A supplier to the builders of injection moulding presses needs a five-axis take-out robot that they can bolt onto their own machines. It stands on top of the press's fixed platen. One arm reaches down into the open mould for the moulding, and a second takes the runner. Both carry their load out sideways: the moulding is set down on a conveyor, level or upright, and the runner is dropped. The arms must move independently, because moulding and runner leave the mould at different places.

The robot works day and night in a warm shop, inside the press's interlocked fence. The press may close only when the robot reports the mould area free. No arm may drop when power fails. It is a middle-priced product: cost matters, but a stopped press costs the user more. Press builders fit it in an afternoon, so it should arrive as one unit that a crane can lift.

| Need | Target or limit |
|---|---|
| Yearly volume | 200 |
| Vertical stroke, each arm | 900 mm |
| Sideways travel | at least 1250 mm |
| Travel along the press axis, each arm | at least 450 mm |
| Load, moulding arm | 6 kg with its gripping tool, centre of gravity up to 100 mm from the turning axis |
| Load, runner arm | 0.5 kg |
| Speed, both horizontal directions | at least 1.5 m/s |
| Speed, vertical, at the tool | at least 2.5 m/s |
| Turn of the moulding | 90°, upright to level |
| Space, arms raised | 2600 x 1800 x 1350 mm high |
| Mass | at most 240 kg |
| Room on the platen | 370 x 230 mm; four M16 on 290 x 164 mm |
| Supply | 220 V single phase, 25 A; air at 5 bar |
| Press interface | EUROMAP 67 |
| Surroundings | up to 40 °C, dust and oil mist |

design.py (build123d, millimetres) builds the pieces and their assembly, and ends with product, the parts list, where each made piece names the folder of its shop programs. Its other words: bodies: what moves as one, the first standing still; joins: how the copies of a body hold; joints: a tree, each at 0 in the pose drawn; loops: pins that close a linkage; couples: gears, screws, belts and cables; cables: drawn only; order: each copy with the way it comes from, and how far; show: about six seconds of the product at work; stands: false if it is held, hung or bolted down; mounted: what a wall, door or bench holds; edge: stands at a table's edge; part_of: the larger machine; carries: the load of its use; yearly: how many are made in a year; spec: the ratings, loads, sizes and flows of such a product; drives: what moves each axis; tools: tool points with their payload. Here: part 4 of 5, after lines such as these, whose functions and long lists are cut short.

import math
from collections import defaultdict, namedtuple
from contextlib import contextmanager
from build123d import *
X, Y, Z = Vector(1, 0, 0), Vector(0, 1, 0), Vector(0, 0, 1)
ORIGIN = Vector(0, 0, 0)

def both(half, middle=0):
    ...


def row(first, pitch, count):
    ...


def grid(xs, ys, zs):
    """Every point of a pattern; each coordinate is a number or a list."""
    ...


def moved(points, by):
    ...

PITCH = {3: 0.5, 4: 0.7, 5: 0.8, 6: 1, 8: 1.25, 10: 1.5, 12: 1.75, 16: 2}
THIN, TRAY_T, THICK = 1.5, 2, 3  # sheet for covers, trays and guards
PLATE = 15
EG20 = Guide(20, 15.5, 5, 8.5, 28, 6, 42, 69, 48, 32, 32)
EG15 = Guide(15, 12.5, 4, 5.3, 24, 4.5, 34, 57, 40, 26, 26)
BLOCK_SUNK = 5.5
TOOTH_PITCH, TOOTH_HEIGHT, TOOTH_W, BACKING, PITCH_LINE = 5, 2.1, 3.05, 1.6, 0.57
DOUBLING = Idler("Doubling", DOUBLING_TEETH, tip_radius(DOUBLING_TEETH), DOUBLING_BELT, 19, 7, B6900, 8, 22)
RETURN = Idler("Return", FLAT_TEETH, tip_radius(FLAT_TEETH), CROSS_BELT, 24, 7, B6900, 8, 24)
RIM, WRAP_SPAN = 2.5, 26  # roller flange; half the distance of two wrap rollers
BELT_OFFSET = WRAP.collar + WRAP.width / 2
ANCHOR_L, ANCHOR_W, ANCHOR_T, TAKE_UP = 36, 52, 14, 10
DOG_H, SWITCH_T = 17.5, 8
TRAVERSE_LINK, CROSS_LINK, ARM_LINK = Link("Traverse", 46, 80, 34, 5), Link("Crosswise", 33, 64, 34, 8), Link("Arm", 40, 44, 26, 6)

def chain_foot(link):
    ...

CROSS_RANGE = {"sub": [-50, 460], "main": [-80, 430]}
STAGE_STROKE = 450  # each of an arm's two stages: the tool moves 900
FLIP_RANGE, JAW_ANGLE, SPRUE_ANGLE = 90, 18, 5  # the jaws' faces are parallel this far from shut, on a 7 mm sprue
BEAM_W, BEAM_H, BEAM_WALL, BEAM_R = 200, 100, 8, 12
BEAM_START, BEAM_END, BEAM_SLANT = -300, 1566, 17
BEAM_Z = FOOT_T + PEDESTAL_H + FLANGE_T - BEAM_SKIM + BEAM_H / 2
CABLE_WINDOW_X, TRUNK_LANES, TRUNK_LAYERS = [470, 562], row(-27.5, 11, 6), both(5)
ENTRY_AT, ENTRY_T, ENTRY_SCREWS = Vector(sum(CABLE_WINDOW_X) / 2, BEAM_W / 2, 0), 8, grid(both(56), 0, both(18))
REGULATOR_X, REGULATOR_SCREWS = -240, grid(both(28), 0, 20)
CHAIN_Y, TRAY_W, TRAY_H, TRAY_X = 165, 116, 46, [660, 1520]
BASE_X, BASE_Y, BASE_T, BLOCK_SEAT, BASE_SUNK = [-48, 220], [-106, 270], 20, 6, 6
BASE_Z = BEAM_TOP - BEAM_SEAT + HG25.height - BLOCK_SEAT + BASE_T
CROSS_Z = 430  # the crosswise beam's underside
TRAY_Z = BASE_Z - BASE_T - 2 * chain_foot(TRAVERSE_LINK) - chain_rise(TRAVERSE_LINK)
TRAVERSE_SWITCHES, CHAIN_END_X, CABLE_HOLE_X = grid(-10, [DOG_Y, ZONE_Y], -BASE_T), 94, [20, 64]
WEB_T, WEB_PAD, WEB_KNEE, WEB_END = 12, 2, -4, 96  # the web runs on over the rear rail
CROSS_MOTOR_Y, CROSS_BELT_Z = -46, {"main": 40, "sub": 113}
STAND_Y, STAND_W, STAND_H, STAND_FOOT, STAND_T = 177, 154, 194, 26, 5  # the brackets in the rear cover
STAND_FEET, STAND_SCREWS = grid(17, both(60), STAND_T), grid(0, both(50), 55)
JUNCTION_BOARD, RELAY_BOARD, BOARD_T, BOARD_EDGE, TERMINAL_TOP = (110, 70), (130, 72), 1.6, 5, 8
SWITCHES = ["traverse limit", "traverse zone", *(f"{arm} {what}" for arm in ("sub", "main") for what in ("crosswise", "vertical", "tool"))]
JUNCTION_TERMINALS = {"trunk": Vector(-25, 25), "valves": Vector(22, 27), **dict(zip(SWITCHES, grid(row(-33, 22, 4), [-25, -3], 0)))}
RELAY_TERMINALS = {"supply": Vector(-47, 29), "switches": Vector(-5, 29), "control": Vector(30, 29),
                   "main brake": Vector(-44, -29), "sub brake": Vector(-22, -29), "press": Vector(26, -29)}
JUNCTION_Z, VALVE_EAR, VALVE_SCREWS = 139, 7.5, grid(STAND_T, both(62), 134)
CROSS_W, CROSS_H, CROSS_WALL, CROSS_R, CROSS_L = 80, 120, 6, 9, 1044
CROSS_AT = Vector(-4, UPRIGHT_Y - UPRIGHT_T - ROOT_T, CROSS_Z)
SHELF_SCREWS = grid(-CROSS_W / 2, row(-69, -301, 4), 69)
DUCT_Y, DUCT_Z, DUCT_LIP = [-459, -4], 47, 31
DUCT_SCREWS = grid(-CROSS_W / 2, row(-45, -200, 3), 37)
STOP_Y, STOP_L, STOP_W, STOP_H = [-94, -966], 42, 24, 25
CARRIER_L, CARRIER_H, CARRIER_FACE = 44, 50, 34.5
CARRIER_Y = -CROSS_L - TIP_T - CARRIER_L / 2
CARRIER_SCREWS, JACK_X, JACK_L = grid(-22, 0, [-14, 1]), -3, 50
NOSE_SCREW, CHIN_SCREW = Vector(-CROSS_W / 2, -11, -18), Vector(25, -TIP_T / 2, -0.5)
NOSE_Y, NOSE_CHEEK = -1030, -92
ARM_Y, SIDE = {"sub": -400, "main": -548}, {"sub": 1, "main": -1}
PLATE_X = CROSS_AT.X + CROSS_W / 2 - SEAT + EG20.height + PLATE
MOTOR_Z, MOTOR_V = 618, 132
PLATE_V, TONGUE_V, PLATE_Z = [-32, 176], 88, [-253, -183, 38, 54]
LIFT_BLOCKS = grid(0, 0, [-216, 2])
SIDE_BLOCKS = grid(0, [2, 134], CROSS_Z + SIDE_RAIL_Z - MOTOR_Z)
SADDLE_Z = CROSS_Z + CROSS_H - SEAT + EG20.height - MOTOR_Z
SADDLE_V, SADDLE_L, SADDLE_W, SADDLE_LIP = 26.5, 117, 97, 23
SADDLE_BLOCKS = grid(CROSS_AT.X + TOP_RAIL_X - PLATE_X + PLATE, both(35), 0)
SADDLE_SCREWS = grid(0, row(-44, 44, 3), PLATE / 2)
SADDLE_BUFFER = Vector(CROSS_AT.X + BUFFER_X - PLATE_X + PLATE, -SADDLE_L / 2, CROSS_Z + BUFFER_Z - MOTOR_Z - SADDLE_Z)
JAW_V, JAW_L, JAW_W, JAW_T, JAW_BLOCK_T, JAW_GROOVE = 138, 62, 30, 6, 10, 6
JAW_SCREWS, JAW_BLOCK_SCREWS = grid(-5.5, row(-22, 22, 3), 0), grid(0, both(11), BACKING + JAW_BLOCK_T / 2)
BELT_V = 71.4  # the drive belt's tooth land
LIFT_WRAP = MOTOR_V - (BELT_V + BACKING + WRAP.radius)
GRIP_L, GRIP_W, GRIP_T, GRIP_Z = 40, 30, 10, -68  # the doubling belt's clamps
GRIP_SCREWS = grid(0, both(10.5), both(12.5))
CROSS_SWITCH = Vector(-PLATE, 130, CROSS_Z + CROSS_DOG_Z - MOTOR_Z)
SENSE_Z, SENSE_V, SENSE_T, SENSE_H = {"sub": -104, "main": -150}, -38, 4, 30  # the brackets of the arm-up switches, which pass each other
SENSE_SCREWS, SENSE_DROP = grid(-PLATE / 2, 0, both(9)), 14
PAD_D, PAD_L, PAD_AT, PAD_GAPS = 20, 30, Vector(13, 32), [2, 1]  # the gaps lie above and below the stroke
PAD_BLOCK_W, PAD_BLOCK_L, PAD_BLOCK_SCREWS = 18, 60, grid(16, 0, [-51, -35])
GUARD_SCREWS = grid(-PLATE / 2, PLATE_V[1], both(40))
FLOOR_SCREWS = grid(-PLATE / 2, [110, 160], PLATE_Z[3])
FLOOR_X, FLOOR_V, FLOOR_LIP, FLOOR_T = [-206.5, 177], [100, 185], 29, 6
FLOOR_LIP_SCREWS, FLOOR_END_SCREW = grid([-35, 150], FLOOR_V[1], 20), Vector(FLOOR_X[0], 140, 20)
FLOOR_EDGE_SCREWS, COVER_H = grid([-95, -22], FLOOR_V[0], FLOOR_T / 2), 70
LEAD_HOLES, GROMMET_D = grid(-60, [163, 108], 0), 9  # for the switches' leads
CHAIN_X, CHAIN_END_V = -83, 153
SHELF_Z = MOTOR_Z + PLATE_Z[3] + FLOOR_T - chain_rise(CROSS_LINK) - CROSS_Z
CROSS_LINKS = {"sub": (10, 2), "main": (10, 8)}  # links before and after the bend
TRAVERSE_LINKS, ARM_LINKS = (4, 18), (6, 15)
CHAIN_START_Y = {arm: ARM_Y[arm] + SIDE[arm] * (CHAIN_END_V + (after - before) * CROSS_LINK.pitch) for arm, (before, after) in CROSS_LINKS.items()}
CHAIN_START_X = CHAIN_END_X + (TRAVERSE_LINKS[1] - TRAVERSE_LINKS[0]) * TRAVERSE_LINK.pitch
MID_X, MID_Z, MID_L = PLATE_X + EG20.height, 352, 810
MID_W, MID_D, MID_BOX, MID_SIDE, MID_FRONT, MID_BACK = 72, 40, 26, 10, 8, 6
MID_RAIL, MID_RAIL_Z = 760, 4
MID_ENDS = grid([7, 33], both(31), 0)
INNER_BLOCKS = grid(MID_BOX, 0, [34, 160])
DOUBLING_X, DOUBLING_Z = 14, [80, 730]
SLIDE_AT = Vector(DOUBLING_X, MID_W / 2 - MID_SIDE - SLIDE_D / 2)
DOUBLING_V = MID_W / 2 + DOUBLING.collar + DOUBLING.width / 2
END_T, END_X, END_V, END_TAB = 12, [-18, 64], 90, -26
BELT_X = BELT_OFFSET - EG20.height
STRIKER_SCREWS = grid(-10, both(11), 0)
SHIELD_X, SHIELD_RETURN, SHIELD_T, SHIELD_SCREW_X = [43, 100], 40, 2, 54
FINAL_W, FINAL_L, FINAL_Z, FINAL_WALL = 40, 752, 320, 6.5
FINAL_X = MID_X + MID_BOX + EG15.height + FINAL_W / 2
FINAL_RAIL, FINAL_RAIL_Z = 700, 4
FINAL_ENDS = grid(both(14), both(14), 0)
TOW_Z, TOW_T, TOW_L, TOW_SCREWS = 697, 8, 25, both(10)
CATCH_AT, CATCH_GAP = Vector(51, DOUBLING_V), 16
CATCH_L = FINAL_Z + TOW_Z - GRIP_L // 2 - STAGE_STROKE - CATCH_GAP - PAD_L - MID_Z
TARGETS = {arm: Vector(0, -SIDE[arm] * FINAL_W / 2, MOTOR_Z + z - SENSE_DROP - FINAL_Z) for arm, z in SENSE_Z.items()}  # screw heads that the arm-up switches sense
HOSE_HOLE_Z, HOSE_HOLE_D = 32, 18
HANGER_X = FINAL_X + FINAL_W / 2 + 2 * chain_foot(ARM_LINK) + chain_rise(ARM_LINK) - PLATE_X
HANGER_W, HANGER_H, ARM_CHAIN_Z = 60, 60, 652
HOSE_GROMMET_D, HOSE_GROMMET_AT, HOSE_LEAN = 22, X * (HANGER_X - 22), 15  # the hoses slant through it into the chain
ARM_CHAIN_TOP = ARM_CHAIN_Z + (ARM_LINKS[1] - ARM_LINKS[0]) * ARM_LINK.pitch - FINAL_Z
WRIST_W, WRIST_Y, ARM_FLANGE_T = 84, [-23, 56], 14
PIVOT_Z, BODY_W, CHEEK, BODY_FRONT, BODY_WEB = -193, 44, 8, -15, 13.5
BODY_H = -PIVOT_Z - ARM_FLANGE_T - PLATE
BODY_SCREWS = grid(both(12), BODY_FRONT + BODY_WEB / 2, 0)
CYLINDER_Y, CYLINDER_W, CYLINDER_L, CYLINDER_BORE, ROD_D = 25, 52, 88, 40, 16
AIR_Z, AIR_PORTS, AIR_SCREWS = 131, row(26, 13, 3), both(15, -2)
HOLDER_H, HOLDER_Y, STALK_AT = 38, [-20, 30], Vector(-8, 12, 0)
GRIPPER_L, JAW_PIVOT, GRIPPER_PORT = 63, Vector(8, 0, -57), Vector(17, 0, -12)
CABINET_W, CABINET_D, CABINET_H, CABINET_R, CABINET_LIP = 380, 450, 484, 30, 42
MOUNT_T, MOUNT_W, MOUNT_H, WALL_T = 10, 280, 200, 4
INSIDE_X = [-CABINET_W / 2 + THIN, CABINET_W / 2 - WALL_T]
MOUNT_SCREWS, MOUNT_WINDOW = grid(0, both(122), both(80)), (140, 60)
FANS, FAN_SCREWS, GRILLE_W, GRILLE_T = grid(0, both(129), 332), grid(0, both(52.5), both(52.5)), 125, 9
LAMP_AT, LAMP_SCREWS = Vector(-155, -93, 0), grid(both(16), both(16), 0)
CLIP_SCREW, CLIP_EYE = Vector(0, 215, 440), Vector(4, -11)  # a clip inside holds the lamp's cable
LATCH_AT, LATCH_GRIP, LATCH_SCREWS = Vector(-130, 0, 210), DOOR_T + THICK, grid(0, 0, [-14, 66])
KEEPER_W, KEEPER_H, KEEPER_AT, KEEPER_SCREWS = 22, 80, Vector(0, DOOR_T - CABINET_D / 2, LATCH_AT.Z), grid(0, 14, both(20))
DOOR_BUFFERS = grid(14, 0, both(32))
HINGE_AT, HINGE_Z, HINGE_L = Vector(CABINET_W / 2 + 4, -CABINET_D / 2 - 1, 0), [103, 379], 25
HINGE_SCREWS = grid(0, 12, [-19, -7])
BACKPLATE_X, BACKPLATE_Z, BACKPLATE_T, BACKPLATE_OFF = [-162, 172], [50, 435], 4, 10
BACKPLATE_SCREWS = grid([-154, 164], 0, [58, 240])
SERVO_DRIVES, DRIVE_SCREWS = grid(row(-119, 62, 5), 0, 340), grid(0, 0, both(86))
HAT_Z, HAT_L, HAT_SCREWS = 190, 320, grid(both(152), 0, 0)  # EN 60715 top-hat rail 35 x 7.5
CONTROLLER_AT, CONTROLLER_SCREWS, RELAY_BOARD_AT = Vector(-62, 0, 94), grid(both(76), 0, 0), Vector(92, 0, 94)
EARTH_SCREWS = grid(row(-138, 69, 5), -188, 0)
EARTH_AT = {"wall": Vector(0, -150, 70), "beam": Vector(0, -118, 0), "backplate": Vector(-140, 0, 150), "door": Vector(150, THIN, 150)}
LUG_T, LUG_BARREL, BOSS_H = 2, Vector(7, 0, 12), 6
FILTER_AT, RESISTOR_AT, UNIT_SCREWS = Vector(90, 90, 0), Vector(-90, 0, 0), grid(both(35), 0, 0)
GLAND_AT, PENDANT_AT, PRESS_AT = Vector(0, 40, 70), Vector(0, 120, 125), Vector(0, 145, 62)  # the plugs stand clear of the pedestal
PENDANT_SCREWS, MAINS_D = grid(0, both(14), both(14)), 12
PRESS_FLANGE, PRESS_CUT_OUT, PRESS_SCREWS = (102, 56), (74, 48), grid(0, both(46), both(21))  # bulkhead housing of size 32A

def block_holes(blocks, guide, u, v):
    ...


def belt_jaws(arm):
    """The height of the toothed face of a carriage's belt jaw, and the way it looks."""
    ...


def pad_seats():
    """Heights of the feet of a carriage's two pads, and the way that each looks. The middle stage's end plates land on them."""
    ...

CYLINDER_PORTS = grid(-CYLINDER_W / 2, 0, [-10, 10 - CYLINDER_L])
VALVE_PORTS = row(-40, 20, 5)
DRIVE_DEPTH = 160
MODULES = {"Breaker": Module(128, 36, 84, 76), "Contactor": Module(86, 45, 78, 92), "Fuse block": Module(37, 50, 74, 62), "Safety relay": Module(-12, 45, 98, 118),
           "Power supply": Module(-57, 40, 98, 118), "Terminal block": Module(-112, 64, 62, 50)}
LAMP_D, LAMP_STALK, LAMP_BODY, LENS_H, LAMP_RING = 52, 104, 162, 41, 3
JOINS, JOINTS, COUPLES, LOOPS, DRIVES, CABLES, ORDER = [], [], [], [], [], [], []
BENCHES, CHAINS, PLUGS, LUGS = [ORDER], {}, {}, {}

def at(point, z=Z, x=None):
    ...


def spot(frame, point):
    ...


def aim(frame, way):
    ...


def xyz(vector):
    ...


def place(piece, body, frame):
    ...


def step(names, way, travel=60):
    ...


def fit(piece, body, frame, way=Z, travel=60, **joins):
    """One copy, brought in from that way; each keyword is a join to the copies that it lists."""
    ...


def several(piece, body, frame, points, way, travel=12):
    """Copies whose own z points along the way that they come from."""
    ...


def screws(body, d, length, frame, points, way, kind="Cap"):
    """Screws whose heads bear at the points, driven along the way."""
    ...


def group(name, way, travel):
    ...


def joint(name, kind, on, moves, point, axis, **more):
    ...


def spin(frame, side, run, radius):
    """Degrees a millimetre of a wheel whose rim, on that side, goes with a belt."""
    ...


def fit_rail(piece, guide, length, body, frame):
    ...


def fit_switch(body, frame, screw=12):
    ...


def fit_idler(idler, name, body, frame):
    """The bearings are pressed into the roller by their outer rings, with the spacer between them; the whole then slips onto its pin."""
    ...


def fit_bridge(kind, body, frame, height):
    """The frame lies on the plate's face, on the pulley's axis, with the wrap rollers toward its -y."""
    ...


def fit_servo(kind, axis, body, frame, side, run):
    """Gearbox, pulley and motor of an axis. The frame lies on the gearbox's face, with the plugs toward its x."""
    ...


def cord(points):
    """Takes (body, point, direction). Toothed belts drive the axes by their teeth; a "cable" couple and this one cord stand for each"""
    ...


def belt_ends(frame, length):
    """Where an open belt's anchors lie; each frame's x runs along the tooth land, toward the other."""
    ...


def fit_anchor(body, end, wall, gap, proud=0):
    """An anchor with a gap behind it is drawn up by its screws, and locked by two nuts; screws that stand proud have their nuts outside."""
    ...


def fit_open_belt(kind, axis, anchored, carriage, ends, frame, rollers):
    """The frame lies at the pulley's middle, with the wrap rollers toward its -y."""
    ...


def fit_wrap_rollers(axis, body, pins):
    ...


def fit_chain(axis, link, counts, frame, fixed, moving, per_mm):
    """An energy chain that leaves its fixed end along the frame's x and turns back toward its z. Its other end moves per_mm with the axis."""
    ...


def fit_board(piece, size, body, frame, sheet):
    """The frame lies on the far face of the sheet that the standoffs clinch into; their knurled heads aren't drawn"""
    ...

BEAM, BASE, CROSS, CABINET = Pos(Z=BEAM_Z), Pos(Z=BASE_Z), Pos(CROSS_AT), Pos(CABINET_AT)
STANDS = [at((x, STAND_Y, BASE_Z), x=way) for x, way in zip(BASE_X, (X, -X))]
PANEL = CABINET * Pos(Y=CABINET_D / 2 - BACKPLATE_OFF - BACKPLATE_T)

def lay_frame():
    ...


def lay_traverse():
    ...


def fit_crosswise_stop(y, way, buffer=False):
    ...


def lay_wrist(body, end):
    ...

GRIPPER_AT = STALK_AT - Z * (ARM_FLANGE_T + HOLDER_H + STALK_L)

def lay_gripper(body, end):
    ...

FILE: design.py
def lay_stages(arm):
    """Middle and final stage, with the doubling belt between them."""
    s, carriage, middle, final = SIDE[arm], f"{arm} carriage", f"{arm} middle stage", f"{arm} final stage"
    out, foot, end = Y * s, Pos(MID_X, ARM_Y[arm], MID_Z), Pos(FINAL_X, ARM_Y[arm], FINAL_Z)
    fit(f"{arm.title()} middle stage", middle, foot)
    for block in INNER_BLOCKS:
        fit("Small block", middle, foot * at(block + X * EG15.height, -X, Z), X)
    screws(middle, EG15.screw, 12, foot * Pos(X=-MID_BACK), block_holes(INNER_BLOCKS, EG15, Y, Z), X)
    fit_rail("Middle rail", EG20, MID_RAIL, middle, foot * at(Z * MID_RAIL_Z, -X, Z))
    for block in LIFT_BLOCKS:
        fit("Guide block", carriage, foot * at(block + Z * (MOTOR_Z - MID_Z), -X, Z), Z, MID_L + 40)
    slide = Vector(SLIDE_AT.X, s * SLIDE_AT.Y)
    fit("Tension slide", middle, foot * Pos(slide + Z * DOUBLING_Z[1]), Z, 100)
    names = [f"{arm} {which} doubling roller" for which in ("lower", "upper")]
    pins = [foot * at(p, out, -X) for p in grid(DOUBLING_X, s * MID_W / 2, DOUBLING_Z)]
    wheels = [fit_idler(DOUBLING, name, middle, pin) for name, pin in zip(names, pins)]
    for z, way in ((-END_T / 2, -Z), (MID_L + END_T / 2, Z)):
        fit("End plate", middle, foot * at(Z * z, Z * s), way)
        screws(middle, 5, 25, foot * Pos(Z * z + way * (END_T / 2)), MID_ENDS, -way)
    catch = foot * Pos(CATCH_AT.X, s * CATCH_AT.Y, 0)
    fit("Catch post", middle, catch, X)
    screws(middle, 6, 25, catch, [-Z * END_T], Z)
    several("Arm pad", middle, catch, [Z * CATCH_L], Z)
    screws(middle, 5, 50, foot * Pos(Z=MID_L + END_T), [slide], -Z)
    fit("Striker", middle, foot * Pos(Z=MID_L), -X)
    screws(middle, 5, 25, foot * Pos(Z=MID_L + END_T), STRIKER_SCREWS, -Z)
    with group(final, -Z, FINAL_L):
        fit("Final stage", final, end)
        fit_rail("Final rail", EG15, FINAL_RAIL, final, end * at((-FINAL_W / 2, 0, FINAL_RAIL_Z), -X, Z))
        fit("Arm flange", final, end, -Z)
        screws(final, 5, 20, end * Pos(Z=6 - ARM_FLANGE_T), FINAL_ENDS, Z)
        (lay_wrist if arm == "main" else lay_gripper)(final, end)
    screws(final, 8, 10, end, [TARGETS[arm]], out)
    tow = end * at(Z * TOW_Z, Z * s)
    fit("Tow bracket", final, tow, out)
    screws(final, 5, 16, tow, grid(0, FINAL_W / 2 + TOW_T, TOW_SCREWS), -Y)
    loop = foot * Pos(DOUBLING_X, s * DOUBLING_V, 0)
    belt = fit("Doubling belt", middle, loop * at(Z * DOUBLING_Z[0], out, Z), "threaded")  # endless, and slipped over the rollers
    clamp = loop * at((DOUBLING.radius, 0, FINAL_Z + TOW_Z - MID_Z), Z, -X)
    fit("Toothed clamp", final, clamp, out)
    screws(final, 4, 20, clamp * Pos(X=GRIP_T), GRIP_SCREWS, -X)
    ends = belt_ends(foot * at((BELT_X, s * BELT_V, MID_L), out, -Z), MID_L)
    fit_anchor(middle, ends[0], END_T, 0, proud=7)
    fit_anchor(middle, ends[1], END_T, TAKE_UP)
    joint(f"{arm} vertical", "slide", carriage, middle, spot(foot, Z * 150), -Z, range=[0, STAGE_STROKE])
    joint(f"{arm} telescope", "slide", middle, final, spot(end, (-FINAL_W / 2, 0, 130)), -Z, range=[0, STAGE_STROKE])
    r, high = DOUBLING.radius + BACKING / 2, DOUBLING_Z[1]
    COUPLES.extend([{"follows": f"{arm} telescope", "drive": f"{arm} vertical", "ratio": 1, "cable": True},
                    {"follows": names[1], "drive": f"{arm} vertical", "ratio": spin(pins[1], X, -Z, r), "cable": True},
                    {"follows": names[0], "drive": names[1], "between": wheels, "belt": belt}])
    cord([(carriage, spot(loop, (-r, 0, MOTOR_Z + GRIP_Z - MID_Z)), Z), (middle, spot(loop, (-r, 0, high)), Z), (names[1], spot(loop, (0, 0, high + r)), X),
          (middle, spot(loop, (r, 0, high)), -Z), (final, spot(clamp, -X * (BACKING / 2)), -Z)])
    return ends


def at_outer_end(arm):
    """A crosswise axis at the end of its range, with its chain rolled on."""
    end, before, kink = CROSS_RANGE[arm][1], CROSS_LINKS[arm][0], 180 / CROSS_LINK.bend
    rolled = end // (2 * CROSS_LINK.pitch)
    return {f"{arm} crosswise": end} | {f"{arm} crosswise chain {before + k + ahead}": way * kink
                                        for k in range(rolled) for ahead, way in ((0, -1), (CROSS_LINK.bend, 1))}


def lay_arm(arm):
    s, body, axis = SIDE[arm], f"{arm} carriage", f"{arm} vertical"
    out, plate = Y * s, Pos(PLATE_X, ARM_Y[arm], MOTOR_Z)

    def own(points):
        return [Vector(p.X, s * p.Y, p.Z) for p in points]

    # The arms share their rails: the sub arm has its whole range once the main arm has gone out.
    way_clear = {"after": at_outer_end("main")} if arm == "sub" else {}
    joint(f"{arm} crosswise", "slide", "traverse carriage", body, spot(plate, (-PLATE, 0, SADDLE_Z)), -Y, range=CROSS_RANGE[arm], **way_clear)
    with group(f"{arm} arm", -Y, CROSS_L):
        fit(f"{arm.title()} carriage plate", body, plate)
        for block in own(SIDE_BLOCKS):
            fit("Guide block", body, plate * at(block - X * (PLATE + EG20.height), X), -X)
        screws(body, EG20.screw, 16, plate * Pos(X=-BLOCK_SUNK), block_holes(own(SIDE_BLOCKS), EG20, Y, Z), -X)
        saddle = plate * Pos(-PLATE, s * SADDLE_V, SADDLE_Z)
        fit("Saddle", body, saddle, -X)
        screws(body, 6, 20, saddle * Pos(X=PLATE - 7), SADDLE_SCREWS, -X)
        for block in SADDLE_BLOCKS:
            fit("Guide block", body, saddle * at(block - Z * EG20.height, Z, Y), -Z, 30)
        screws(body, EG20.screw, 16, saddle * Pos(Z=PLATE - BLOCK_SUNK), block_holes(SADDLE_BLOCKS, EG20, X, Y), -Z)
        several("Buffer", body, saddle, [SADDLE_BUFFER], -Y)
        for z, way in pad_seats():
            block = plate * at((0, s * PAD_AT.Y, z), Z * way)
            fit("Stop block", body, block, X)
            screws(body, 6, 25, block, PAD_BLOCK_SCREWS, -X)
            several("Arm pad", body, block, [X * PAD_AT.X], Z)
        fit_switch(body, plate * at(own([CROSS_SWITCH])[0], -X))
        fit_servo("Vertical", axis, body, plate * at((-PLATE, s * MOTOR_V, 0), X, -out), out, -Z)
        rollers = fit_wrap_rollers(axis, body, [plate * at(p, X, out) for p in own(grid(0, MOTOR_V - LIFT_WRAP, both(WRAP_SPAN)))])
        fit_bridge("Vertical", body, plate * at(out * MOTOR_V, X, -Z * s), LIFT_WRAP)
        post = plate * Pos(0, s * DOUBLING_V, GRIP_Z)
        fit("Clamp post", body, post, X)
        with group(f"{arm} stages", X, 150):
            ends = lay_stages(arm)
        screws(body, EG20.screw, 16, plate * Pos(X=BLOCK_SUNK - PLATE), block_holes(LIFT_BLOCKS, EG20, Y, Z), X)
        clamp = post * Pos(X=EG20.height + DOUBLING_X - DOUBLING.radius)
        fit("Toothed clamp", body, clamp, out, 40)
        screws(body, 4, 40, clamp * Pos(X=GRIP_T), GRIP_SCREWS, -X)
        fit_open_belt("Vertical", axis, f"{arm} middle stage", body, ends, plate * at((BELT_OFFSET, s * MOTOR_V, 0), X, -Z * s), rollers)
        bracket = plate * Pos(0, s * (SENSE_V - SENSE_T / 2), SENSE_Z[arm])
        with group(f"{arm} arm-up switch", -out, 30):
            fit("Switch bracket", body, bracket)
            fit_switch(body, bracket * at((FINAL_X - PLATE_X, s * SENSE_T / 2, -SENSE_DROP), out, Z), 8)
        screws(body, 4, 12, bracket * Pos(-out * (SENSE_T / 2)), SENSE_SCREWS, out, "Button")
        fit("Pulley guard", body, plate * at(ORIGIN, Z * s), out)
        screws(body, 4, 10, plate * Pos(out * THICK), own(GUARD_SCREWS), -out, "Button")
        fit(f"{arm.title()} duct floor", body, plate * Pos(Z=PLATE_Z[3]))
        screws(body, 5, 16, plate * Pos(Z=FLOOR_T), own(FLOOR_SCREWS), -Z)
        several("Grommet", body, plate * Pos(Z=PLATE_Z[3]), own(LEAD_HOLES), Z)
        several("Hose grommet", body, plate * Pos(Z=PLATE_Z[3]), [HOSE_GROMMET_AT], Z)
        if arm == "main":
            foot = Pos(MID_X, ARM_Y[arm], MID_Z)
            fit("Arm guard", "main middle stage", foot, Z, MID_L + 40)
            screws("main middle stage", 5, 10, foot, own(grid(SHIELD_SCREW_X, END_V + SHIELD_T, [-END_T / 2, MID_L + END_T / 2])), -out, "Button")


def lay_nose(wheels):
    body = "traverse carriage"
    fit_crosswise_stop(STOP_Y[1], Y)
    for arm, z in CROSS_BELT_Z.items():
        axis, carrier = f"{arm} crosswise", CROSS * Pos(0, CARRIER_Y, z)
        fit("Idler carrier", body, carrier, -Y)
        screws(body, 6, 55, carrier * Pos(Y=-CARRIER_L / 2), CARRIER_SCREWS, Y)
        fit("Return slide", body, carrier, -Y)
        several("Jack screw", body, carrier, grid(JACK_X, CARRIER_L / 2 - JACK_L, 0), -Y, 65)
        wheel = fit_idler(RETURN, f"{axis} roller", body, carrier * at(X * CARRIER_FACE, X))
        drive = Vector(CROSS_AT.X + CARRIER_FACE + RETURN.collar + RETURN.width / 2, CROSS_MOTOR_Y, CROSS_Z + z)
        belt = fit("Crosswise belt", body, at(drive, X, -Y), "threaded")
        (land, up), carriage = belt_jaws(arm), f"{arm} carriage"
        jaw = at((PLATE_X - PLATE + JAW_GROOVE, ARM_Y[arm] + SIDE[arm] * JAW_V, MOTOR_Z + land), Z * up)
        with group(f"{arm} jaws", Y * SIDE[arm], 80):  # they are shut on the belt's ends beside the carriage, and run with the belt into the plate's groove
            fit("Belt jaw", carriage, jaw)
            fit("Jaw block", carriage, jaw, Z * up)
            screws(carriage, 4, 12, jaw * Pos(Z=BACKING + JAW_BLOCK_T - 5), JAW_SCREWS, -Z)
        screws(carriage, 5, 20, jaw * Pos(X=PLATE - JAW_GROOVE), JAW_BLOCK_SCREWS, -X)
        COUPLES.append({"follows": f"{axis} roller", "drive": f"{axis} pulley", "between": [wheel, wheels[arm]], "belt": belt})
        r = RETURN.radius + BACKING / 2
        run = Z * (-SIDE[arm] * r)
        cord([(f"{arm} carriage", drive + run + Y * (ARM_Y[arm] + SIDE[arm] * JAW_V - drive.Y), Y), (body, drive + run, Y),
              (f"{axis} pulley", drive + Y * r, Z * SIDE[arm]), (body, drive - run, -Y)])
    with group("nose", -Y, 160):
        band = fit("Nose band", body, CROSS * Pos(Y=NOSE_Y))
        for piece, way in (("Nose side", -X), ("Nose cheek", X)):
            fit(piece, body, CROSS * Pos(Y=NOSE_Y), way, weld=[band])
    screws(body, 5, 10, CROSS * Pos(NOSE_SCREW), grid(-THIN, CARRIER_Y, list(CROSS_BELT_Z.values())), X, "Button")
    screws(body, 5, 10, CROSS * Pos(0, -CROSS_L, -THIN), [CHIN_SCREW], Z, "Button")
    for piece, holes in (("Crosswise tray", SHELF_SCREWS), ("Crosswise duct", DUCT_SCREWS)):
        fit(piece, body, CROSS, -X, 100)
        screws(body, 5, 10, CROSS * Pos(X=-TRAY_T), holes, X, "Button")
        if holes is SHELF_SCREWS:
            lay_chains()

def lay_chains():
    fit_chain("traverse", TRAVERSE_LINK, TRAVERSE_LINKS, Pos(CHAIN_START_X, CHAIN_Y, TRAY_Z + chain_foot(TRAVERSE_LINK)), "frame", "traverse carriage", 1)
    for arm, s in SIDE.items():
        start = at((CHAIN_X, CHAIN_START_Y[arm], CROSS_Z + SHELF_Z + chain_foot(CROSS_LINK)), Z, Y * s)
        fit_chain(f"{arm} crosswise", CROSS_LINK, CROSS_LINKS[arm], start, "traverse carriage", f"{arm} carriage", -s)
        start = at((PLATE_X + HANGER_X - chain_foot(ARM_LINK), ARM_Y[arm], ARM_CHAIN_Z), -X, -Z)
        fit_chain(f"{arm} vertical", ARM_LINK, ARM_LINKS, start, f"{arm} carriage", f"{arm} final stage", 2)


def lay_covers():
    body = "traverse carriage"
    for stand in STANDS:
        with group("junction" if stand is STANDS[0] else "valves", Z, 220):
            bracket = fit("Cover bracket", body, stand)
            if stand is STANDS[0]:
                fit_board("Junction board", JUNCTION_BOARD, body, stand * at(Z * JUNCTION_Z, X), bracket)
            else:
                fit("Valve manifold", body, stand * Pos(STAND_T, 0, VALVE_SCREWS[0].Z), -X)
                screws(body, 4, 12, stand * Pos(X=VALVE_EAR), VALVE_SCREWS, -X)
        screws(body, 5, 12, stand, STAND_FEET, -Z)
    with group("rear cover", Z, 280):
        hood = fit("Rear hood", body, BASE)
        fit("Hood side", body, BASE * Pos(X=BASE_X[0] - THIN), -X, weld=[hood])
        fit("Hood side", body, BASE * Pos(X=BASE_X[1]), X, weld=[hood])
    for stand in STANDS:
        screws(body, 5, 8, stand * Pos(X=-THIN), STAND_SCREWS, X, "Button")
    for arm, s in SIDE.items():
        floor = Pos(PLATE_X, ARM_Y[arm], MOTOR_Z + PLATE_Z[3])
        fit(f"{arm.title()} duct cover", f"{arm} carriage", floor, Z, 80)
        screws(f"{arm} carriage", 4, 6, floor, [Vector(p.X, s * (p.Y + THIN), p.Z) for p in FLOOR_LIP_SCREWS], -Y * s, "Button")
        screws(f"{arm} carriage", 3, 6, floor, [Vector(p.X, s * (p.Y - THIN), p.Z) for p in FLOOR_EDGE_SCREWS], Y * s, "Button")
        screws(f"{arm} carriage", 4, 6, floor, [Vector(FLOOR_END_SCREW.X - THIN, s * FLOOR_END_SCREW.Y, FLOOR_END_SCREW.Z)], X, "Button")


def fit_lug(name, body, frame, way):
    """An earth wire's own screw, on a spot that is masked from the paint."""
    frame = frame * at(EARTH_AT[name], way)
    fit("Earth lug", body, frame, way, 15)
    screws(body, 4, 6, frame, [Z * LUG_T], -Z, "Button")
    LUGS[name] = spot(frame, LUG_BARREL), way


def lay_backplate():
    with group("backplate", -Y, CABINET_D):
        plate = fit("Backplate", "frame", PANEL)
        fit_board("Relay board", RELAY_BOARD, "frame", PANEL * at(RELAY_BOARD_AT + Y * BACKPLATE_T, -Y), plate)
        fit_lug("backplate", "frame", PANEL, -Y)
        fit("Hat rail", "frame", PANEL * Pos(Z=HAT_Z), -Y)
        screws("frame", 4, 6, PANEL * Pos(0, -1, HAT_Z), HAT_SCREWS, Y, "Button")
    screws("frame", 5, 10, PANEL, BACKPLATE_SCREWS, Y, "Button")
    for name, module in MODULES.items():
        fit(name, "frame", PANEL * Pos(module.x, 0, HAT_Z), -Y, CABINET_D, snap=["Hat rail-1"])
    for piece, middle, holes in [("Motion controller", CONTROLLER_AT, CONTROLLER_SCREWS)] + [("Servo drive", p, DRIVE_SCREWS) for p in SERVO_DRIVES]:
        fit(piece, "frame", PANEL * Pos(middle), -Y, CABINET_D)
        screws("frame", 4, 10, PANEL * Pos(middle - Y * 4), holes, Y, "Button")


def through_doorway(names, first):
    """The copies of the last step come in by the doorway, and then turn to their place."""
    BENCHES[-1][-1] = {"put": names, "path": [xyz(first), xyz(-Y * CABINET_D)]}


def lay_cabinet():
    left, right, front = CABINET * Pos(X=-CABINET_W / 2), CABINET * Pos(X=CABINET_W / 2), CABINET * Pos(Y=-CABINET_D / 2)
    rear, lamp = CABINET * Pos(Y=CABINET_D / 2), CABINET * Pos(LAMP_AT + Z * CABINET_H)
    with group("cabinet", -X, 60):
        pans = [fit("Cabinet floor", "frame", CABINET)]
        back = fit("Cabinet back", "frame", rear, Y, weld=pans)
        pans.append(fit("Cabinet roof", "frame", CABINET * Pos(Z=CABINET_H), weld=[back]))
        fit("Fan wall", "frame", left, -X, weld=pans + [back])
        fit("Mounting wall", "frame", right * Pos(X=-WALL_T), X, weld=pans + [back])
        JOINS.extend([post, back, "press"] for post in several("Plate standoff", "frame", rear, BACKPLATE_SCREWS, -Y))
    screws("frame", 8, 12, BEAM * Pos(X=BEAM_START - MOUNT_T - WALL_T), MOUNT_SCREWS, X)
    clip = left * Pos(CLIP_SCREW + X * THIN)
    through_doorway([fit("Cable clip", "frame", clip)], X * 30 - Z * 30)
    through_doorway(several("Nut M4", "frame", clip, [X * THIN], X), X * 30 - Z * 30)
    screws("frame", 4, 8, left, [CLIP_SCREW], X, "Button")
    fit_lug("wall", "frame", right * Pos(X=-WALL_T), -X)
    fit_lug("beam", "frame", BEAM * Pos(X=BEAM_START - MOUNT_T), -X)
    lay_backplate()
    fit("Earth bar", "frame", CABINET * Pos(0, EARTH_SCREWS[0].Y, THIN))
    screws("frame", 5, 10, CABINET, EARTH_SCREWS, Z, "Button")
    for piece, middle in (("Line filter", FILTER_AT), ("Braking resistor", RESISTOR_AT)):
        fit(piece, "frame", CABINET * Pos(middle + Z * THIN))
        screws("frame", 5, 10, CABINET * Pos(middle), UNIT_SCREWS, Z, "Button")
    with group("lamp", Z, 40):
        fit("Lamp base", "frame", lamp)
        for piece, z in (("Green lens", 0), ("Lamp ring", LENS_H), ("Red lens", LENS_H + LAMP_RING), ("Lamp cap", 2 * LENS_H + LAMP_RING)):
            fit(piece, "frame", lamp * Pos(Z=LAMP_BODY + z))
    through_doorway(screws("frame", 4, 10, lamp * Pos(Z=-THIN), LAMP_SCREWS, Z, "Button"), -Z * 60)
    several("Mains gland", "frame", right, [GLAND_AT], X)
    through_doorway(several("Gland nut", "frame", right * Pos(X=-WALL_T), [GLAND_AT], -X), -X * 15)
    for piece, middle, holes in (("Pendant socket", PENDANT_AT, PENDANT_SCREWS), ("Press socket", PRESS_AT, PRESS_SCREWS)):
        fit(piece, "frame", right * Pos(middle), X, 25)
        screws("frame", 4, 10, right * Pos(middle + X * 4), holes, -X, "Button")
    for fan in FANS[::-1]:
        fit("Fan", "frame", left * Pos(fan + X * THIN), -Y, CABINET_D)
        fit("Fan grille", "frame", left * Pos(fan), -X)
        screws("frame", 4, 20, left * Pos(fan - X * 4.5), FAN_SCREWS, X)
    hinges = [CABINET * Pos(HINGE_AT + Z * z) for z in HINGE_Z]
    with group("door", -Y, 60):
        door, lock = fit("Door", "door", front), front * Pos(LATCH_AT)
        for hinge in hinges:
            halves = [place("Hinge pin half", "frame", hinge), place("Hinge eye half", "door", hinge)]
            step(halves, X, 30)
            JOINS.append([halves[1], door, "weld"])
        fit("Earth boss", "door", front * at(EARTH_AT["door"], Y), Y, weld=[door])
        fit_lug("door", "door", front * Pos(Y=BOSS_H), Y)
        latch = [place("Latch case", "door", lock), place("Latch handle", "latch", lock)]
        step(latch, -Y, 30)
        screws("door", 4, 6, lock * Pos(Y=THIN), LATCH_SCREWS, -Y, "Button")
        with group("keeper", Y, 60):
            fit("Door keeper", "frame", left * Pos(KEEPER_AT + X * THIN))
            several("Door buffer", "frame", left * Pos(KEEPER_AT + X * THIN), DOOR_BUFFERS, -Y)
        fit("Latch cam", "latch", lock, Y, 30)
        screws("latch", 4, 10, lock, [Y * (LATCH_GRIP + 3)], -Y, "Button")
    for hinge in hinges:
        screws("frame", 4, 8, hinge, HINGE_SCREWS, -X, "Button")
    several("Keeper screw", "frame", left * Pos(KEEPER_AT), KEEPER_SCREWS, -X)
    joint("door", "hinge", "frame", "door", spot(CABINET, HINGE_AT + Z * (CABINET_H / 2)), Z, range=[0, 100], after={"latch": 90})
    joint("latch", "hinge", "door", "latch", spot(front, LATCH_AT), Y, range=[0, 90], holds_by=latch)


lay_frame()
CROSS_PULLEYS = lay_traverse()
lay_arm("sub")
lay_arm("main")
lay_nose(CROSS_PULLEYS)
lay_covers()
lay_cabinet()


# ================================================================ cables and hoses
Cable = namedtuple("Cable", "d finish")
MAINS, FEED, BRANCH = Cable(MAINS_D, "black rubber"), Cable(9, "black plastic"), Cable(8, "black plastic")
POWER, ENCODER, MULTICORE, SIGNAL = Cable(7, "black rubber"), Cable(5, "black rubber"), Cable(8, "grey plastic"), Cable(6, "grey plastic")
PAIR, LEAD, EARTH, AIR_MAIN, HOSE = Cable(4, "blue plastic"), Cable(3, "black plastic"), Cable(3.5, "green plastic"), Cable(8, "black plastic"), Cable(4, "black plastic")
BEND = 3.5  # diameters
AXES = ["main crosswise", "sub crosswise", "main vertical", "sub vertical", "traverse"]  # their drives, from the left
MOTOR_GAP_Z = CROSS_Z + sum(CROSS_BELT_Z.values()) / 2
JUNCTION = STANDS[0] * at((8 + BOARD_T, 0, JUNCTION_Z), X)
RELAYS = PANEL * at(RELAY_BOARD_AT + Y * (BACKPLATE_T - 8 - BOARD_T), -Y)


def laid(kind, body, *corners):
    """Points along straight runs on one body, with each corner rounded."""
    corners = [Vector(c) for c in corners]
    ways = [(b - a).normalized() for a, b in zip(corners, corners[1:])]
    points = [(body, corners[0], ways[0])]
    for here, into, on in zip(corners[1:], ways, ways[1:]):
        back = max(BEND * kind.d * math.tan(math.radians(into.get_angle(on)) / 2), kind.d)
        points += [(body, here - into * back, into), (body, here + on * back, on)]
    return points + [(body, corners[-1], ways[-1])]


def in_chain(axis, aside, layer):
    link, _, _, links = CHAINS[axis]
    return [(body, spot(frame, (link.pitch / 2, 0, layer)) + aside, aim(frame, X)) for body, frame in links]


def cable(kind, *legs):
    CABLES.append({**kind._asdict(), "through": [[body, xyz(p), xyz(way)] for leg in legs for body, p, way in leg]})


def trunk(kind, start, lane, layer, height, *onward):
    """Through the beam and the traverse chain, and up through the carriage base to that height."""
    y, z, window, riser = CHAIN_Y + lane, BEAM_Z + layer, sum(CABLE_WINDOW_X) / 2 - lane, sum(CABLE_HOLE_X) / 2 - layer
    low, high = TRAY_Z + chain_foot(TRAVERSE_LINK) + layer, BASE_Z - BASE_T - chain_foot(TRAVERSE_LINK) - layer
    beam = [] if kind is AIR_MAIN else [(BEAM_START + 50, lane, z), (window, lane, z), (window, y, z)]
    return (laid(kind, "frame", *start, *beam, (TRAY_X[0] + 20, y, low), (CHAIN_START_X, y, low)) + in_chain("traverse", Y * lane, layer)
            + laid(kind, "traverse carriage", (CHAIN_END_X, y, high), (riser, y, high), (riser, y, height), *onward))


def to_crosswise_chain(arm, lane, layer):
    """Out of the rear cover, between the crosswise motors, along the duct and up through the tray."""
    x, start, rise = CHAIN_X + lane, CHAIN_START_Y[arm], sum(CHAIN_START_Y.values()) / 2
    gap, duct, chain = MOTOR_GAP_Z + layer, CROSS_Z + DUCT_Z + 7 + layer, CROSS_Z + SHELF_Z + chain_foot(CROSS_LINK) + chain_layer(arm, layer)
    lean = 0 if arm == "sub" else 25
    return [(lane, 10 - lane, gap), (x, 10 - lane, gap), (x, CROSS_MOTOR_Y - 40, gap), (x, CROSS_AT.Y - 10, duct), (x, rise + lean, duct), (x, rise - lean, chain), (x, start, chain)]


def chain_layer(arm, layer):
    """The sub arm's cables turn back on themselves as they enter their chain."""
    return 5 - layer if arm == "sub" else layer


def on_arm(kind, arm, lane, layer, turn_v, *onward):
    """Through an arm's crosswise chain, and on over its carriage; onward corners are (x, v, z) of the carriage plate."""
    x, z = CHAIN_X + lane - PLATE_X, PLATE_Z[3] + FLOOR_T + chain_foot(CROSS_LINK) - chain_layer(arm, layer)
    corners = [(PLATE_X + x, ARM_Y[arm] + SIDE[arm] * v, MOTOR_Z + z) for x, v, z in [(x, CHAIN_END_V, z), (x, turn_v, z), *onward]]
    return in_chain(f"{arm} crosswise", X * lane, chain_layer(arm, layer)) + laid(kind, f"{arm} carriage", *corners)


def to_tool(kind, arm, lane, layer, slot, *onward):
    """Along the duct, through the arm's chain, and down inside the final stage; onward corners are measured from its lower end."""
    y, out = row(-4.4, 4.4, 3)[slot % 3], both(2.4)[slot // 3]
    v, z, x = 115 - 4.4 * (slot % 3), PLATE_Z[3] + 37 + out, HANGER_X - chain_foot(ARM_LINK) + out
    side, crest = FINAL_W / 2 + chain_foot(ARM_LINK) - out, FINAL_L + 24 - out
    corners = [(side, y, ARM_CHAIN_TOP), (side, y, crest), (out, y, crest), (out, y, HOSE_HOLE_Z + out), (Vector(onward[0]).X, y, HOSE_HOLE_Z + out), *onward]
    return (on_arm(kind, arm, lane, layer, v, (-100, v, z), (FLOOR_X[1], v, z), (x - HOSE_LEAN, SIDE[arm] * y, z), (x, SIDE[arm] * y, ARM_CHAIN_Z - MOTOR_Z))
            + in_chain(f"{arm} vertical", Y * y, -out) + laid(kind, f"{arm} final stage", *(Vector(c) + (FINAL_X, ARM_Y[arm], FINAL_Z) for c in corners)))


def from_junction(terminal, x):
    pad = spot(JUNCTION, JUNCTION_TERMINALS[terminal] + Z * TERMINAL_TOP)
    return [pad, (x, pad.Y, pad.Z)]


def wire_motors():
    for axis, drive, lane in zip(AXES, SERVO_DRIVES, TRUNK_LANES[1:]):
        arm = axis.split()[0]
        for kind, plug, layer in zip((POWER, ENCODER), PLUGS[axis], TRUNK_LAYERS):
            socket = spot(PANEL, drive + Vector(0, -DRIVE_DEPTH, layer - 64))
            start = [socket, (socket.X, lane, socket.Z)]
            if axis == "traverse":
                cable(kind, trunk(kind, start, lane, layer, plug.Z + 35 + layer, plug + Z * (35 + layer), plug))
            elif "crosswise" in axis:
                cable(kind, trunk(kind, start, lane, layer, plug.Z, (-2 * layer, WEB_END + 4, plug.Z), (-2 * layer, plug.Y + 35 + layer, plug.Z), plug + Y * (35 + layer), plug))
            else:
                across = {"sub": -18, "main": 0}[arm] - 0.7 * layer
                x, v = plug.X - PLATE_X, SIDE[arm] * (plug.Y - ARM_Y[arm])
                cable(kind, trunk(kind, start, lane, layer, MOTOR_GAP_Z, *to_crosswise_chain(arm, across, 0)), on_arm(kind, arm, across, 0, v - 30, (x, v - 30, 0), (x, v, 0)))


def module(name, x, z):
    return spot(PANEL, (MODULES[name].x + x, -MODULES[name].depth, HAT_Z + z)), -Y


def wire_switches():
    body, under, (socket, _) = "traverse carriage", BASE_Z - BASE_T - SWITCH_T / 2, module("Terminal block", 0, 14)
    for kind, start, layer, end in (
            (MULTICORE, [socket, (socket.X, TRUNK_LANES[0], socket.Z), (BEAM_START - 70, TRUNK_LANES[0], BEAM_Z + 10)], TRUNK_LAYERS[1], from_junction("trunk", 0)[::-1]),
            (AIR_MAIN, [(REGULATOR_X + x, BEAM_W / 2 + 32, BEAM_Z) for x in (20, 70)], TRUNK_LAYERS[0], [valve_port(0, -20) - X * 40, valve_port(0, -20)])):
        cable(kind, trunk(kind, start, TRUNK_LANES[0], layer, end[-1].Z, *end))
    x, y, z, lane, socket = ENTRY_AT.X - TRUNK_LANES[0], BEAM_W / 2 + 21, BEAM_Z + TRUNK_LAYERS[0], TRUNK_LANES[0], spot(PANEL, CONTROLLER_AT + Vector(62, -40, 20))
    cable(LEAD, laid(LEAD, "frame", socket, (socket.X, lane, socket.Z), (BEAM_START - 60, lane, z), (x, lane, z), (x, y, z), (x, y, z - 28),
                     (REGULATOR_X + 60, y - 8, z - 7), (REGULATOR_X + 20, y - 8, z - 7)))  # the pressure switch
    cable(ENCODER, laid(ENCODER, body, *from_junction("valves", 0), valve_port(4, 48) - X * 40, valve_port(4, 48)))
    for (x, y, _), name, riser in zip(TRAVERSE_SWITCHES, SWITCHES, row(CABLE_HOLE_X[1] - 6, -4, 2)):
        pad, out = from_junction(name, riser)
        cable(LEAD, laid(LEAD, body, (x + 14, y, under), (riser, y, under), (riser, CHAIN_Y - 22, under), (riser, CHAIN_Y - 22, BASE_Z + 25), out, pad))
    for arm, lane in (("sub", -8.8), ("main", 9.2)):
        (cross, lift), top, outer, reed = LEAD_HOLES, PLATE_Z[3] + 23, PLATE_V[1] + THICK + 3, CYLINDER_Y - 12
        x, v, z = FINAL_X - PLATE_X, SENSE_V - SENSE_T / 2, SENSE_Z[arm] + SENSE_H / 2 + 2
        ways = {"crosswise": on_arm(LEAD, arm, lane, -3.3, 126, (cross.X, 126, top), (cross.X, cross.Y, top), (cross.X, cross.Y, 38), (cross.X, outer, 8), (-PLATE, outer, -25),
                                    (-PLATE, outer, CROSS_SWITCH.Z + 26), (-PLATE - 5, outer, CROSS_SWITCH.Z), (-PLATE - 5, CROSS_SWITCH.Y + 14, CROSS_SWITCH.Z)),
                "vertical": on_arm(LEAD, arm, lane, 0, 122, (lift.X, lift.Y, top), (lift.X, lift.Y, 42), (lift.X, 84, 18), (-PLATE - 3, 55, -5), (-PLATE - 3, v, -5), (-PLATE / 2, v, -32),
                                   (-PLATE / 2, v, z), (x - 26, v, z), (x, SENSE_V + 3, z), (x, SENSE_V + 3, SENSE_Z[arm])),
                "tool": to_tool(LEAD, arm, lane, 3.3, 1, (52, reed, -20), (52, reed, -75), (CYLINDER_W / 2 - 2, reed, -75)) if arm == "main" else
                to_tool(LEAD, arm, lane, 3.3, 2, (36, 40, 7), (-54, 40, 7), (-54, STALK_AT.Y, GRIPPER_AT.Z - 16), GRIPPER_AT + Vector(-23, 0, -16))}
        for (name, way), layer in zip(ways.items(), (-3.3, 0, 3.3)):
            cable(LEAD, laid(LEAD, body, *from_junction(f"{arm} {name}", lane), *to_crosswise_chain(arm, lane, layer)), way)


def valve_port(valve, z):
    return spot(STANDS[1], (STAND_T + 46, -VALVE_PORTS[valve], VALVE_SCREWS[0].Z + z))


TOOL_PORTS = moved(grid(AIR_PORTS, 0, 0), Vector(BODY_W / 2, BODY_SCREWS[0].Y, PIVOT_Z + AIR_Z))
FLOWS = [{"of": "air", "bar": 5, "in": xyz(p + Z * 6), "out": xyz(p - Z * 44), "bore": 2} for p in moved(TOOL_PORTS, Vector(FINAL_X, ARM_Y["main"], FINAL_Z))]


def lay_hoses():
    tool = [[port + Z * z for z in (45, 10)] for port in TOOL_PORTS]
    flip = [[(38, y, 7), (x, y, 7), (x, CYLINDER_Y, PIVOT_Z + BODY_H + port.Z), port + Vector(-6, CYLINDER_Y, PIVOT_Z + BODY_H)]
            for port, x, y in zip(CYLINDER_PORTS, (-66, -72), (40, 45))]
    grip = [(52, STALK_AT.Y, GRIPPER_AT.Z + GRIPPER_PORT.Z), GRIPPER_AT + GRIPPER_PORT + X * 6]
    for arm, port, lane, layer, slot, end in (("main", valve_port(0, 30), 13.2, -2.2, 2, flip[0]), ("main", valve_port(0, 38), 13.2, 2.2, 5, flip[1]),
                                              ("main", valve_port(1, 38), 17.6, -2.2, 0, tool[0]), ("main", valve_port(2, 38), 17.6, 2.2, 3, tool[1]),
                                              ("main", valve_port(3, 38), 22, -2.2, 4, tool[2]), ("sub", valve_port(4, 38), 22, 2.2, 1, grip)):
        cable(HOSE, laid(HOSE, "traverse carriage", port, (lane, port.Y, port.Z), *to_crosswise_chain(arm, lane, layer)), to_tool(HOSE, arm, lane, layer, slot, *end))


def wire_cabinet():
    def drive(k, x, z):
        return spot(PANEL, SERVO_DRIVES[k] + Vector(x, -DRIVE_DEPTH, z)), -Y

    def controller(x, z):
        return spot(PANEL, CONTROLLER_AT + Vector(x, -40, z)), -Y

    def relays(terminal):
        return spot(RELAYS, RELAY_TERMINALS[terminal] + Z * TERMINAL_TOP), -Y

    def inside(point, way):
        return spot(CABINET, point), way

    def earth(x):
        return inside((x, EARTH_SCREWS[0].Y, THIN + 10), Z)

    def join(kind, a, b, depth=0):
        """Ends on the backplate come forward to that depth before they cross."""
        out = [Vector(p.X, PANEL.position.Y - depth, p.Z) if way == -Y else p + way * (7 * kind.d) for p, way in (a, b)]
        cable(kind, laid(kind, "frame", a[0], *out, b[0]))

    wall, filter_top, terminals = X * (CABINET_W / 2), FILTER_AT + Z * (THIN + 44), iter([-26, -13, 24])
    gland, (breaker, _) = spot(CABINET, wall + GLAND_AT), module("Breaker", 8, -12)
    cable(MAINS, laid(MAINS, "frame", gland + X * 24, (breaker.X, gland.Y, gland.Z), (breaker.X, gland.Y, breaker.Z), breaker))
    join(EARTH, inside(wall + GLAND_AT - Vector(2, 0, 4), -X), earth(120))
    join(FEED, module("Breaker", -8, 12), inside(filter_top + Vector(20, -15, 0), Z), 130)
    join(FEED, inside(filter_top + Vector(-10, -15, 0), Z), module("Contactor", 0, -12), 135)
    join(FEED, module("Contactor", 15, 12), module("Fuse block", 0, -12), 140)
    join(FEED, inside(filter_top + Vector(-42, -15, 0), Z), module("Fuse block", -12, -12), 120)
    join(ENCODER, module("Fuse block", -21, -2), module("Power supply", 10, -12), 150)
    for k, x in enumerate(row(-18, 9, len(SERVO_DRIVES))):
        join(BRANCH, module("Fuse block", x, 14), drive(k, 14, 0), 260)  # 220 V and earth
    join(SIGNAL, module("Safety relay", 0, 14), drive(0, -14, 14), 275)
    for k in range(4):
        join(SIGNAL, drive(k, 0, 14 + 10 * (k % 2)), drive(k + 1, 0, 14 + 10 * (k % 2)), 190)  # quick stop, and both channels of safe torque off
        join(ENCODER, drive(k, 0, -32 - 8 * (k % 2)), drive(k + 1, 0, -32 - 8 * (k % 2)), 185)  # the shared DC link
        join(PAIR, drive(k, 8, 42), drive(k + 1, -8, 42), 180)  # the servo bus
    join(PAIR, controller(-60, 20), drive(0, -16, 42), 250)
    join(ENCODER, inside(RESISTOR_AT + Vector(-10, -20, THIN + 30), Z), drive(0, -14, -20), 255)
    join(EARTH, earth(-100), module("Fuse block", 18, -12), 290)
    for name, x in (("backplate", -120), ("beam", 85), ("wall", 100)):
        join(EARTH, earth(x), LUGS[name], 290)
    for fan, x in zip(FANS, (10, 2)):
        join(LEAD, module("Power supply", x, 16), inside(fan + Vector(INSIDE_X[0] + 12, -40, -60), -Z), 134 + x)
    for depth, load in zip(row(145, 5, 3), (module("Power supply", -10, 12), module("Safety relay", -14, 14), controller(-20, 20))):
        join(PAIR, module("Terminal block", next(terminals), -12), load, depth)
    join(MULTICORE, module("Terminal block", 0, 3), controller(0, 20), 90)
    join(PAIR, module("Terminal block", 24, 2), relays("switches"), 170)  # both arm-up switches and the zone switch
    join(PAIR, module("Safety relay", -14, 0), relays("supply"), 160)
    join(PAIR, module("Safety relay", 14, 14), module("Contactor", -10, 12), 135)  # its coil and its mirror contact
    join(PAIR, module("Safety relay", -14, -14), controller(35, 20), 140)
    join(PAIR, inside(wall + PENDANT_AT + Vector(-14, 0, 4), -X), module("Safety relay", 14, 0), 175)
    join(SIGNAL, inside(wall + PRESS_AT + Vector(-16, -25, 12), -X), module("Safety relay", 8, -14), 185)  # the press's stop and guard in, the robot's stop out: two channels each
    join(PAIR, inside(wall + PENDANT_AT + Vector(-14, 0, -4), -X), controller(55, 0), 70)
    join(ENCODER, controller(55, -20), relays("control"), 75)
    join(ENCODER, inside(wall + PRESS_AT + Vector(-16, 10, 3), -X), relays("press"), 56)
    join(SIGNAL, inside(wall + PRESS_AT + Vector(-16, -10, -8), -X), controller(16, -20), 76)
    for k, arm in ((2, "main"), (3, "sub")):
        join(PAIR, relays(f"{arm} brake"), drive(k, 12, -69), 245)  # the drive's brake output, and the brake's two cores
    lamp, (output, _) = spot(CABINET, LAMP_AT + Z * (CABINET_H + 20)), controller(-60, -10)
    eye = spot(CABINET, CLIP_SCREW + CLIP_EYE + X * INSIDE_X[0])
    cable(ENCODER, laid(ENCODER, "frame", lamp, (lamp.X, lamp.Y, eye.Z + 20), eye + Z * 28, (eye.X, eye.Y, output.Z), (eye.X, output.Y - 25, output.Z), output - Y * 25, output))
    (bar, _), (lug, _) = earth(145), LUGS["door"]
    cable(EARTH, [("frame", bar, Z), ("frame", bar + Vector(15, 45, 80), Z), ("door", lug + Y * 10, -Y), ("door", lug, -Y)])


wire_motors()
wire_switches()
lay_hoses()
wire_cabinet()


NOTCH = defaultdict(int)
SHOW = [{"move": {f"{axis} chain {k}": 0 for axis, chain in CHAINS.items() for k in range(1, chain.before)}, "seconds": 0.1}]


def travel(seconds, notches, also=None):
    """Moves axes to their notches. For each notch an axis's chain rolls on by one link."""
    steps = max(abs(goal - NOTCH[axis]) for axis, goal in notches.items())
    for k in range(1, steps + 1):
        move = {name: start + (end - start) * k / steps for name, (start, end) in (also or {}).items()}
        for axis, goal in notches.items():
            way = (goal > NOTCH[axis]) - (goal < NOTCH[axis])
            if way:
                link, before, per_mm, _ = CHAINS[axis]
                rear = before + NOTCH[axis] + min(way, 0)
                NOTCH[axis] += way
                move[axis] = NOTCH[axis] * 2 * link.pitch / per_mm
                for hinge in (rear, rear + link.bend):
                    move[f"{axis} chain {hinge}"] = 180 / link.bend * ((0 <= hinge - before - NOTCH[axis] < link.bend) - (0 <= hinge - before < link.bend))
        SHOW.append({"move": move, "seconds": round(seconds / steps, 3), "steady": True})


travel(0.8, {"main vertical": 8, "sub vertical": 8})  # down into the open mould
travel(0.3, {"main crosswise": 2, "sub crosswise": -1})  # up to moulding and runner
SHOW.append({"move": {"left jaw": JAW_ANGLE - SPRUE_ANGLE, "right jaw": JAW_ANGLE - SPRUE_ANGLE}, "seconds": 0.2})
travel(0.2, {"main crosswise": 1, "sub crosswise": 0})  # draw them off
travel(0.8, {"main vertical": 0, "sub vertical": 0})
travel(1.2, {"traverse": 11, "main crosswise": 4, "sub crosswise": -2}, {"flip": (0, FLIP_RANGE)})  # out over the conveyor
travel(0.5, {"main vertical": 5})  # set the moulding down, and drop the runner
SHOW.append({"move": {"left jaw": 0, "right jaw": 0}, "seconds": 0.3})
travel(0.5, {"main vertical": 0})
travel(1.2, {"traverse": 0, "main crosswise": 0, "sub crosswise": 0}, {"flip": (FLIP_RANGE, 0)})


# ================================================================ parts list
STEEL, SHEET, ALUMINIUM, EXTRUDED = "mild steel S235", "steel DC01", "aluminium 6061-T6", "aluminium 6063-T6"
WHITE, GREY, BLACK, ANODISED = "#f2f2f7 paint", "#cfd2dd paint", "#1c1c1e paint", "#d8d8dc aluminium"
MADE = {
    (STEEL, GREY): ["Foot plate", "Pedestal side", "Pedestal back", "Pedestal belly", "Pedestal flange", "Traverse beam", "Cabinet flange"],
    (STEEL, WHITE): ["Crosswise beam", "Root plate", "Tip plate", "Mounting wall"],
    (STEEL, BLACK): ["Carriage base", "Carriage upright", "Carriage web", "Tray bracket"],
    (STEEL, "blackened steel"): ["Switch dog", "Tension slide", "Return slide", "Belt jaw", "Switch bracket", "Wrap spacer", "Doubling spacer", "Return spacer"],
    (SHEET, WHITE): ["Fan wall", "Cabinet floor", "Cabinet roof", "Cabinet back", "Door", "Door keeper", "Crosswise tray", "Crosswise duct",
                     "Nose band", "Nose side", "Nose cheek", "Pulley guard", "Sub duct cover", "Main duct cover"],
    (SHEET, "#dfe1e8 paint"): ["Rear hood", "Hood side"],
    (SHEET, BLACK): ["Traverse tray", "Zone strip"],
    (SHEET, "zinc steel"): ["Crosswise flange", "Doubling flange"],
    ("aluminium 5052-H32", "aluminium"): ["Backplate"],
    ("aluminium 5052-H32", BLACK): ["Cover bracket"],
    ("aluminium 5052-H32", WHITE): ["Arm guard", "Sub duct floor", "Main duct floor"],
    (ALUMINIUM, ANODISED): ["Belt anchor", "Anchor clamp", "Idler carrier", "Traverse pulley", "Crosswise pulley", "Vertical pulley", "Wrap roller", "Doubling roller",
                            "Return roller", "Sub carriage plate", "Main carriage plate", "Saddle", "Jaw block", "Toothed clamp", "Clamp post", "End plate", "Striker",
                            "Tow bracket", "Arm flange", "Wrist plate", "Air block", "Vertical bridge", "Bridge post", "Stop block", "Catch post"],
    (ALUMINIUM, "#3a3a3e aluminium"): ["Drive plate", "Traverse bridge", "Stop post", "Crosswise stop", "Flip block", "Tool plate", "Gripper holder", "Clevis"],
    (ALUMINIUM, "#444b63 aluminium"): ["Wrist body"],
    (EXTRUDED, ANODISED): ["Sub middle stage", "Main middle stage", "Final stage", "Gripper stalk"],
    ("alloy steel 42CrMo4", "blackened steel"): ["Wrap pin", "Doubling pin", "Return pin", "Pulley stub", "Flip shaft"],  # bar that is sold quenched and tempered
    ("phosphor bronze", "bronze"): ["Flip link"],
    ("ABS", "black plastic"): ["End cap"],
    ("FR4", "green plastic"): ["Relay board", "Junction board"],
}


def threads(points, way, d, depth, male=False, pitch=None):
    return [{"male": male, "d": d, "pitch": pitch or PITCH[d], "from": xyz(p), "to": xyz(p + way * depth)} for p in points]


def unit(name, grams, material, finish, tapped=None):
    return {"bought": name, "grams": grams, "material": material, "finish": finish, **({"threads": tapped} if tapped else {})}
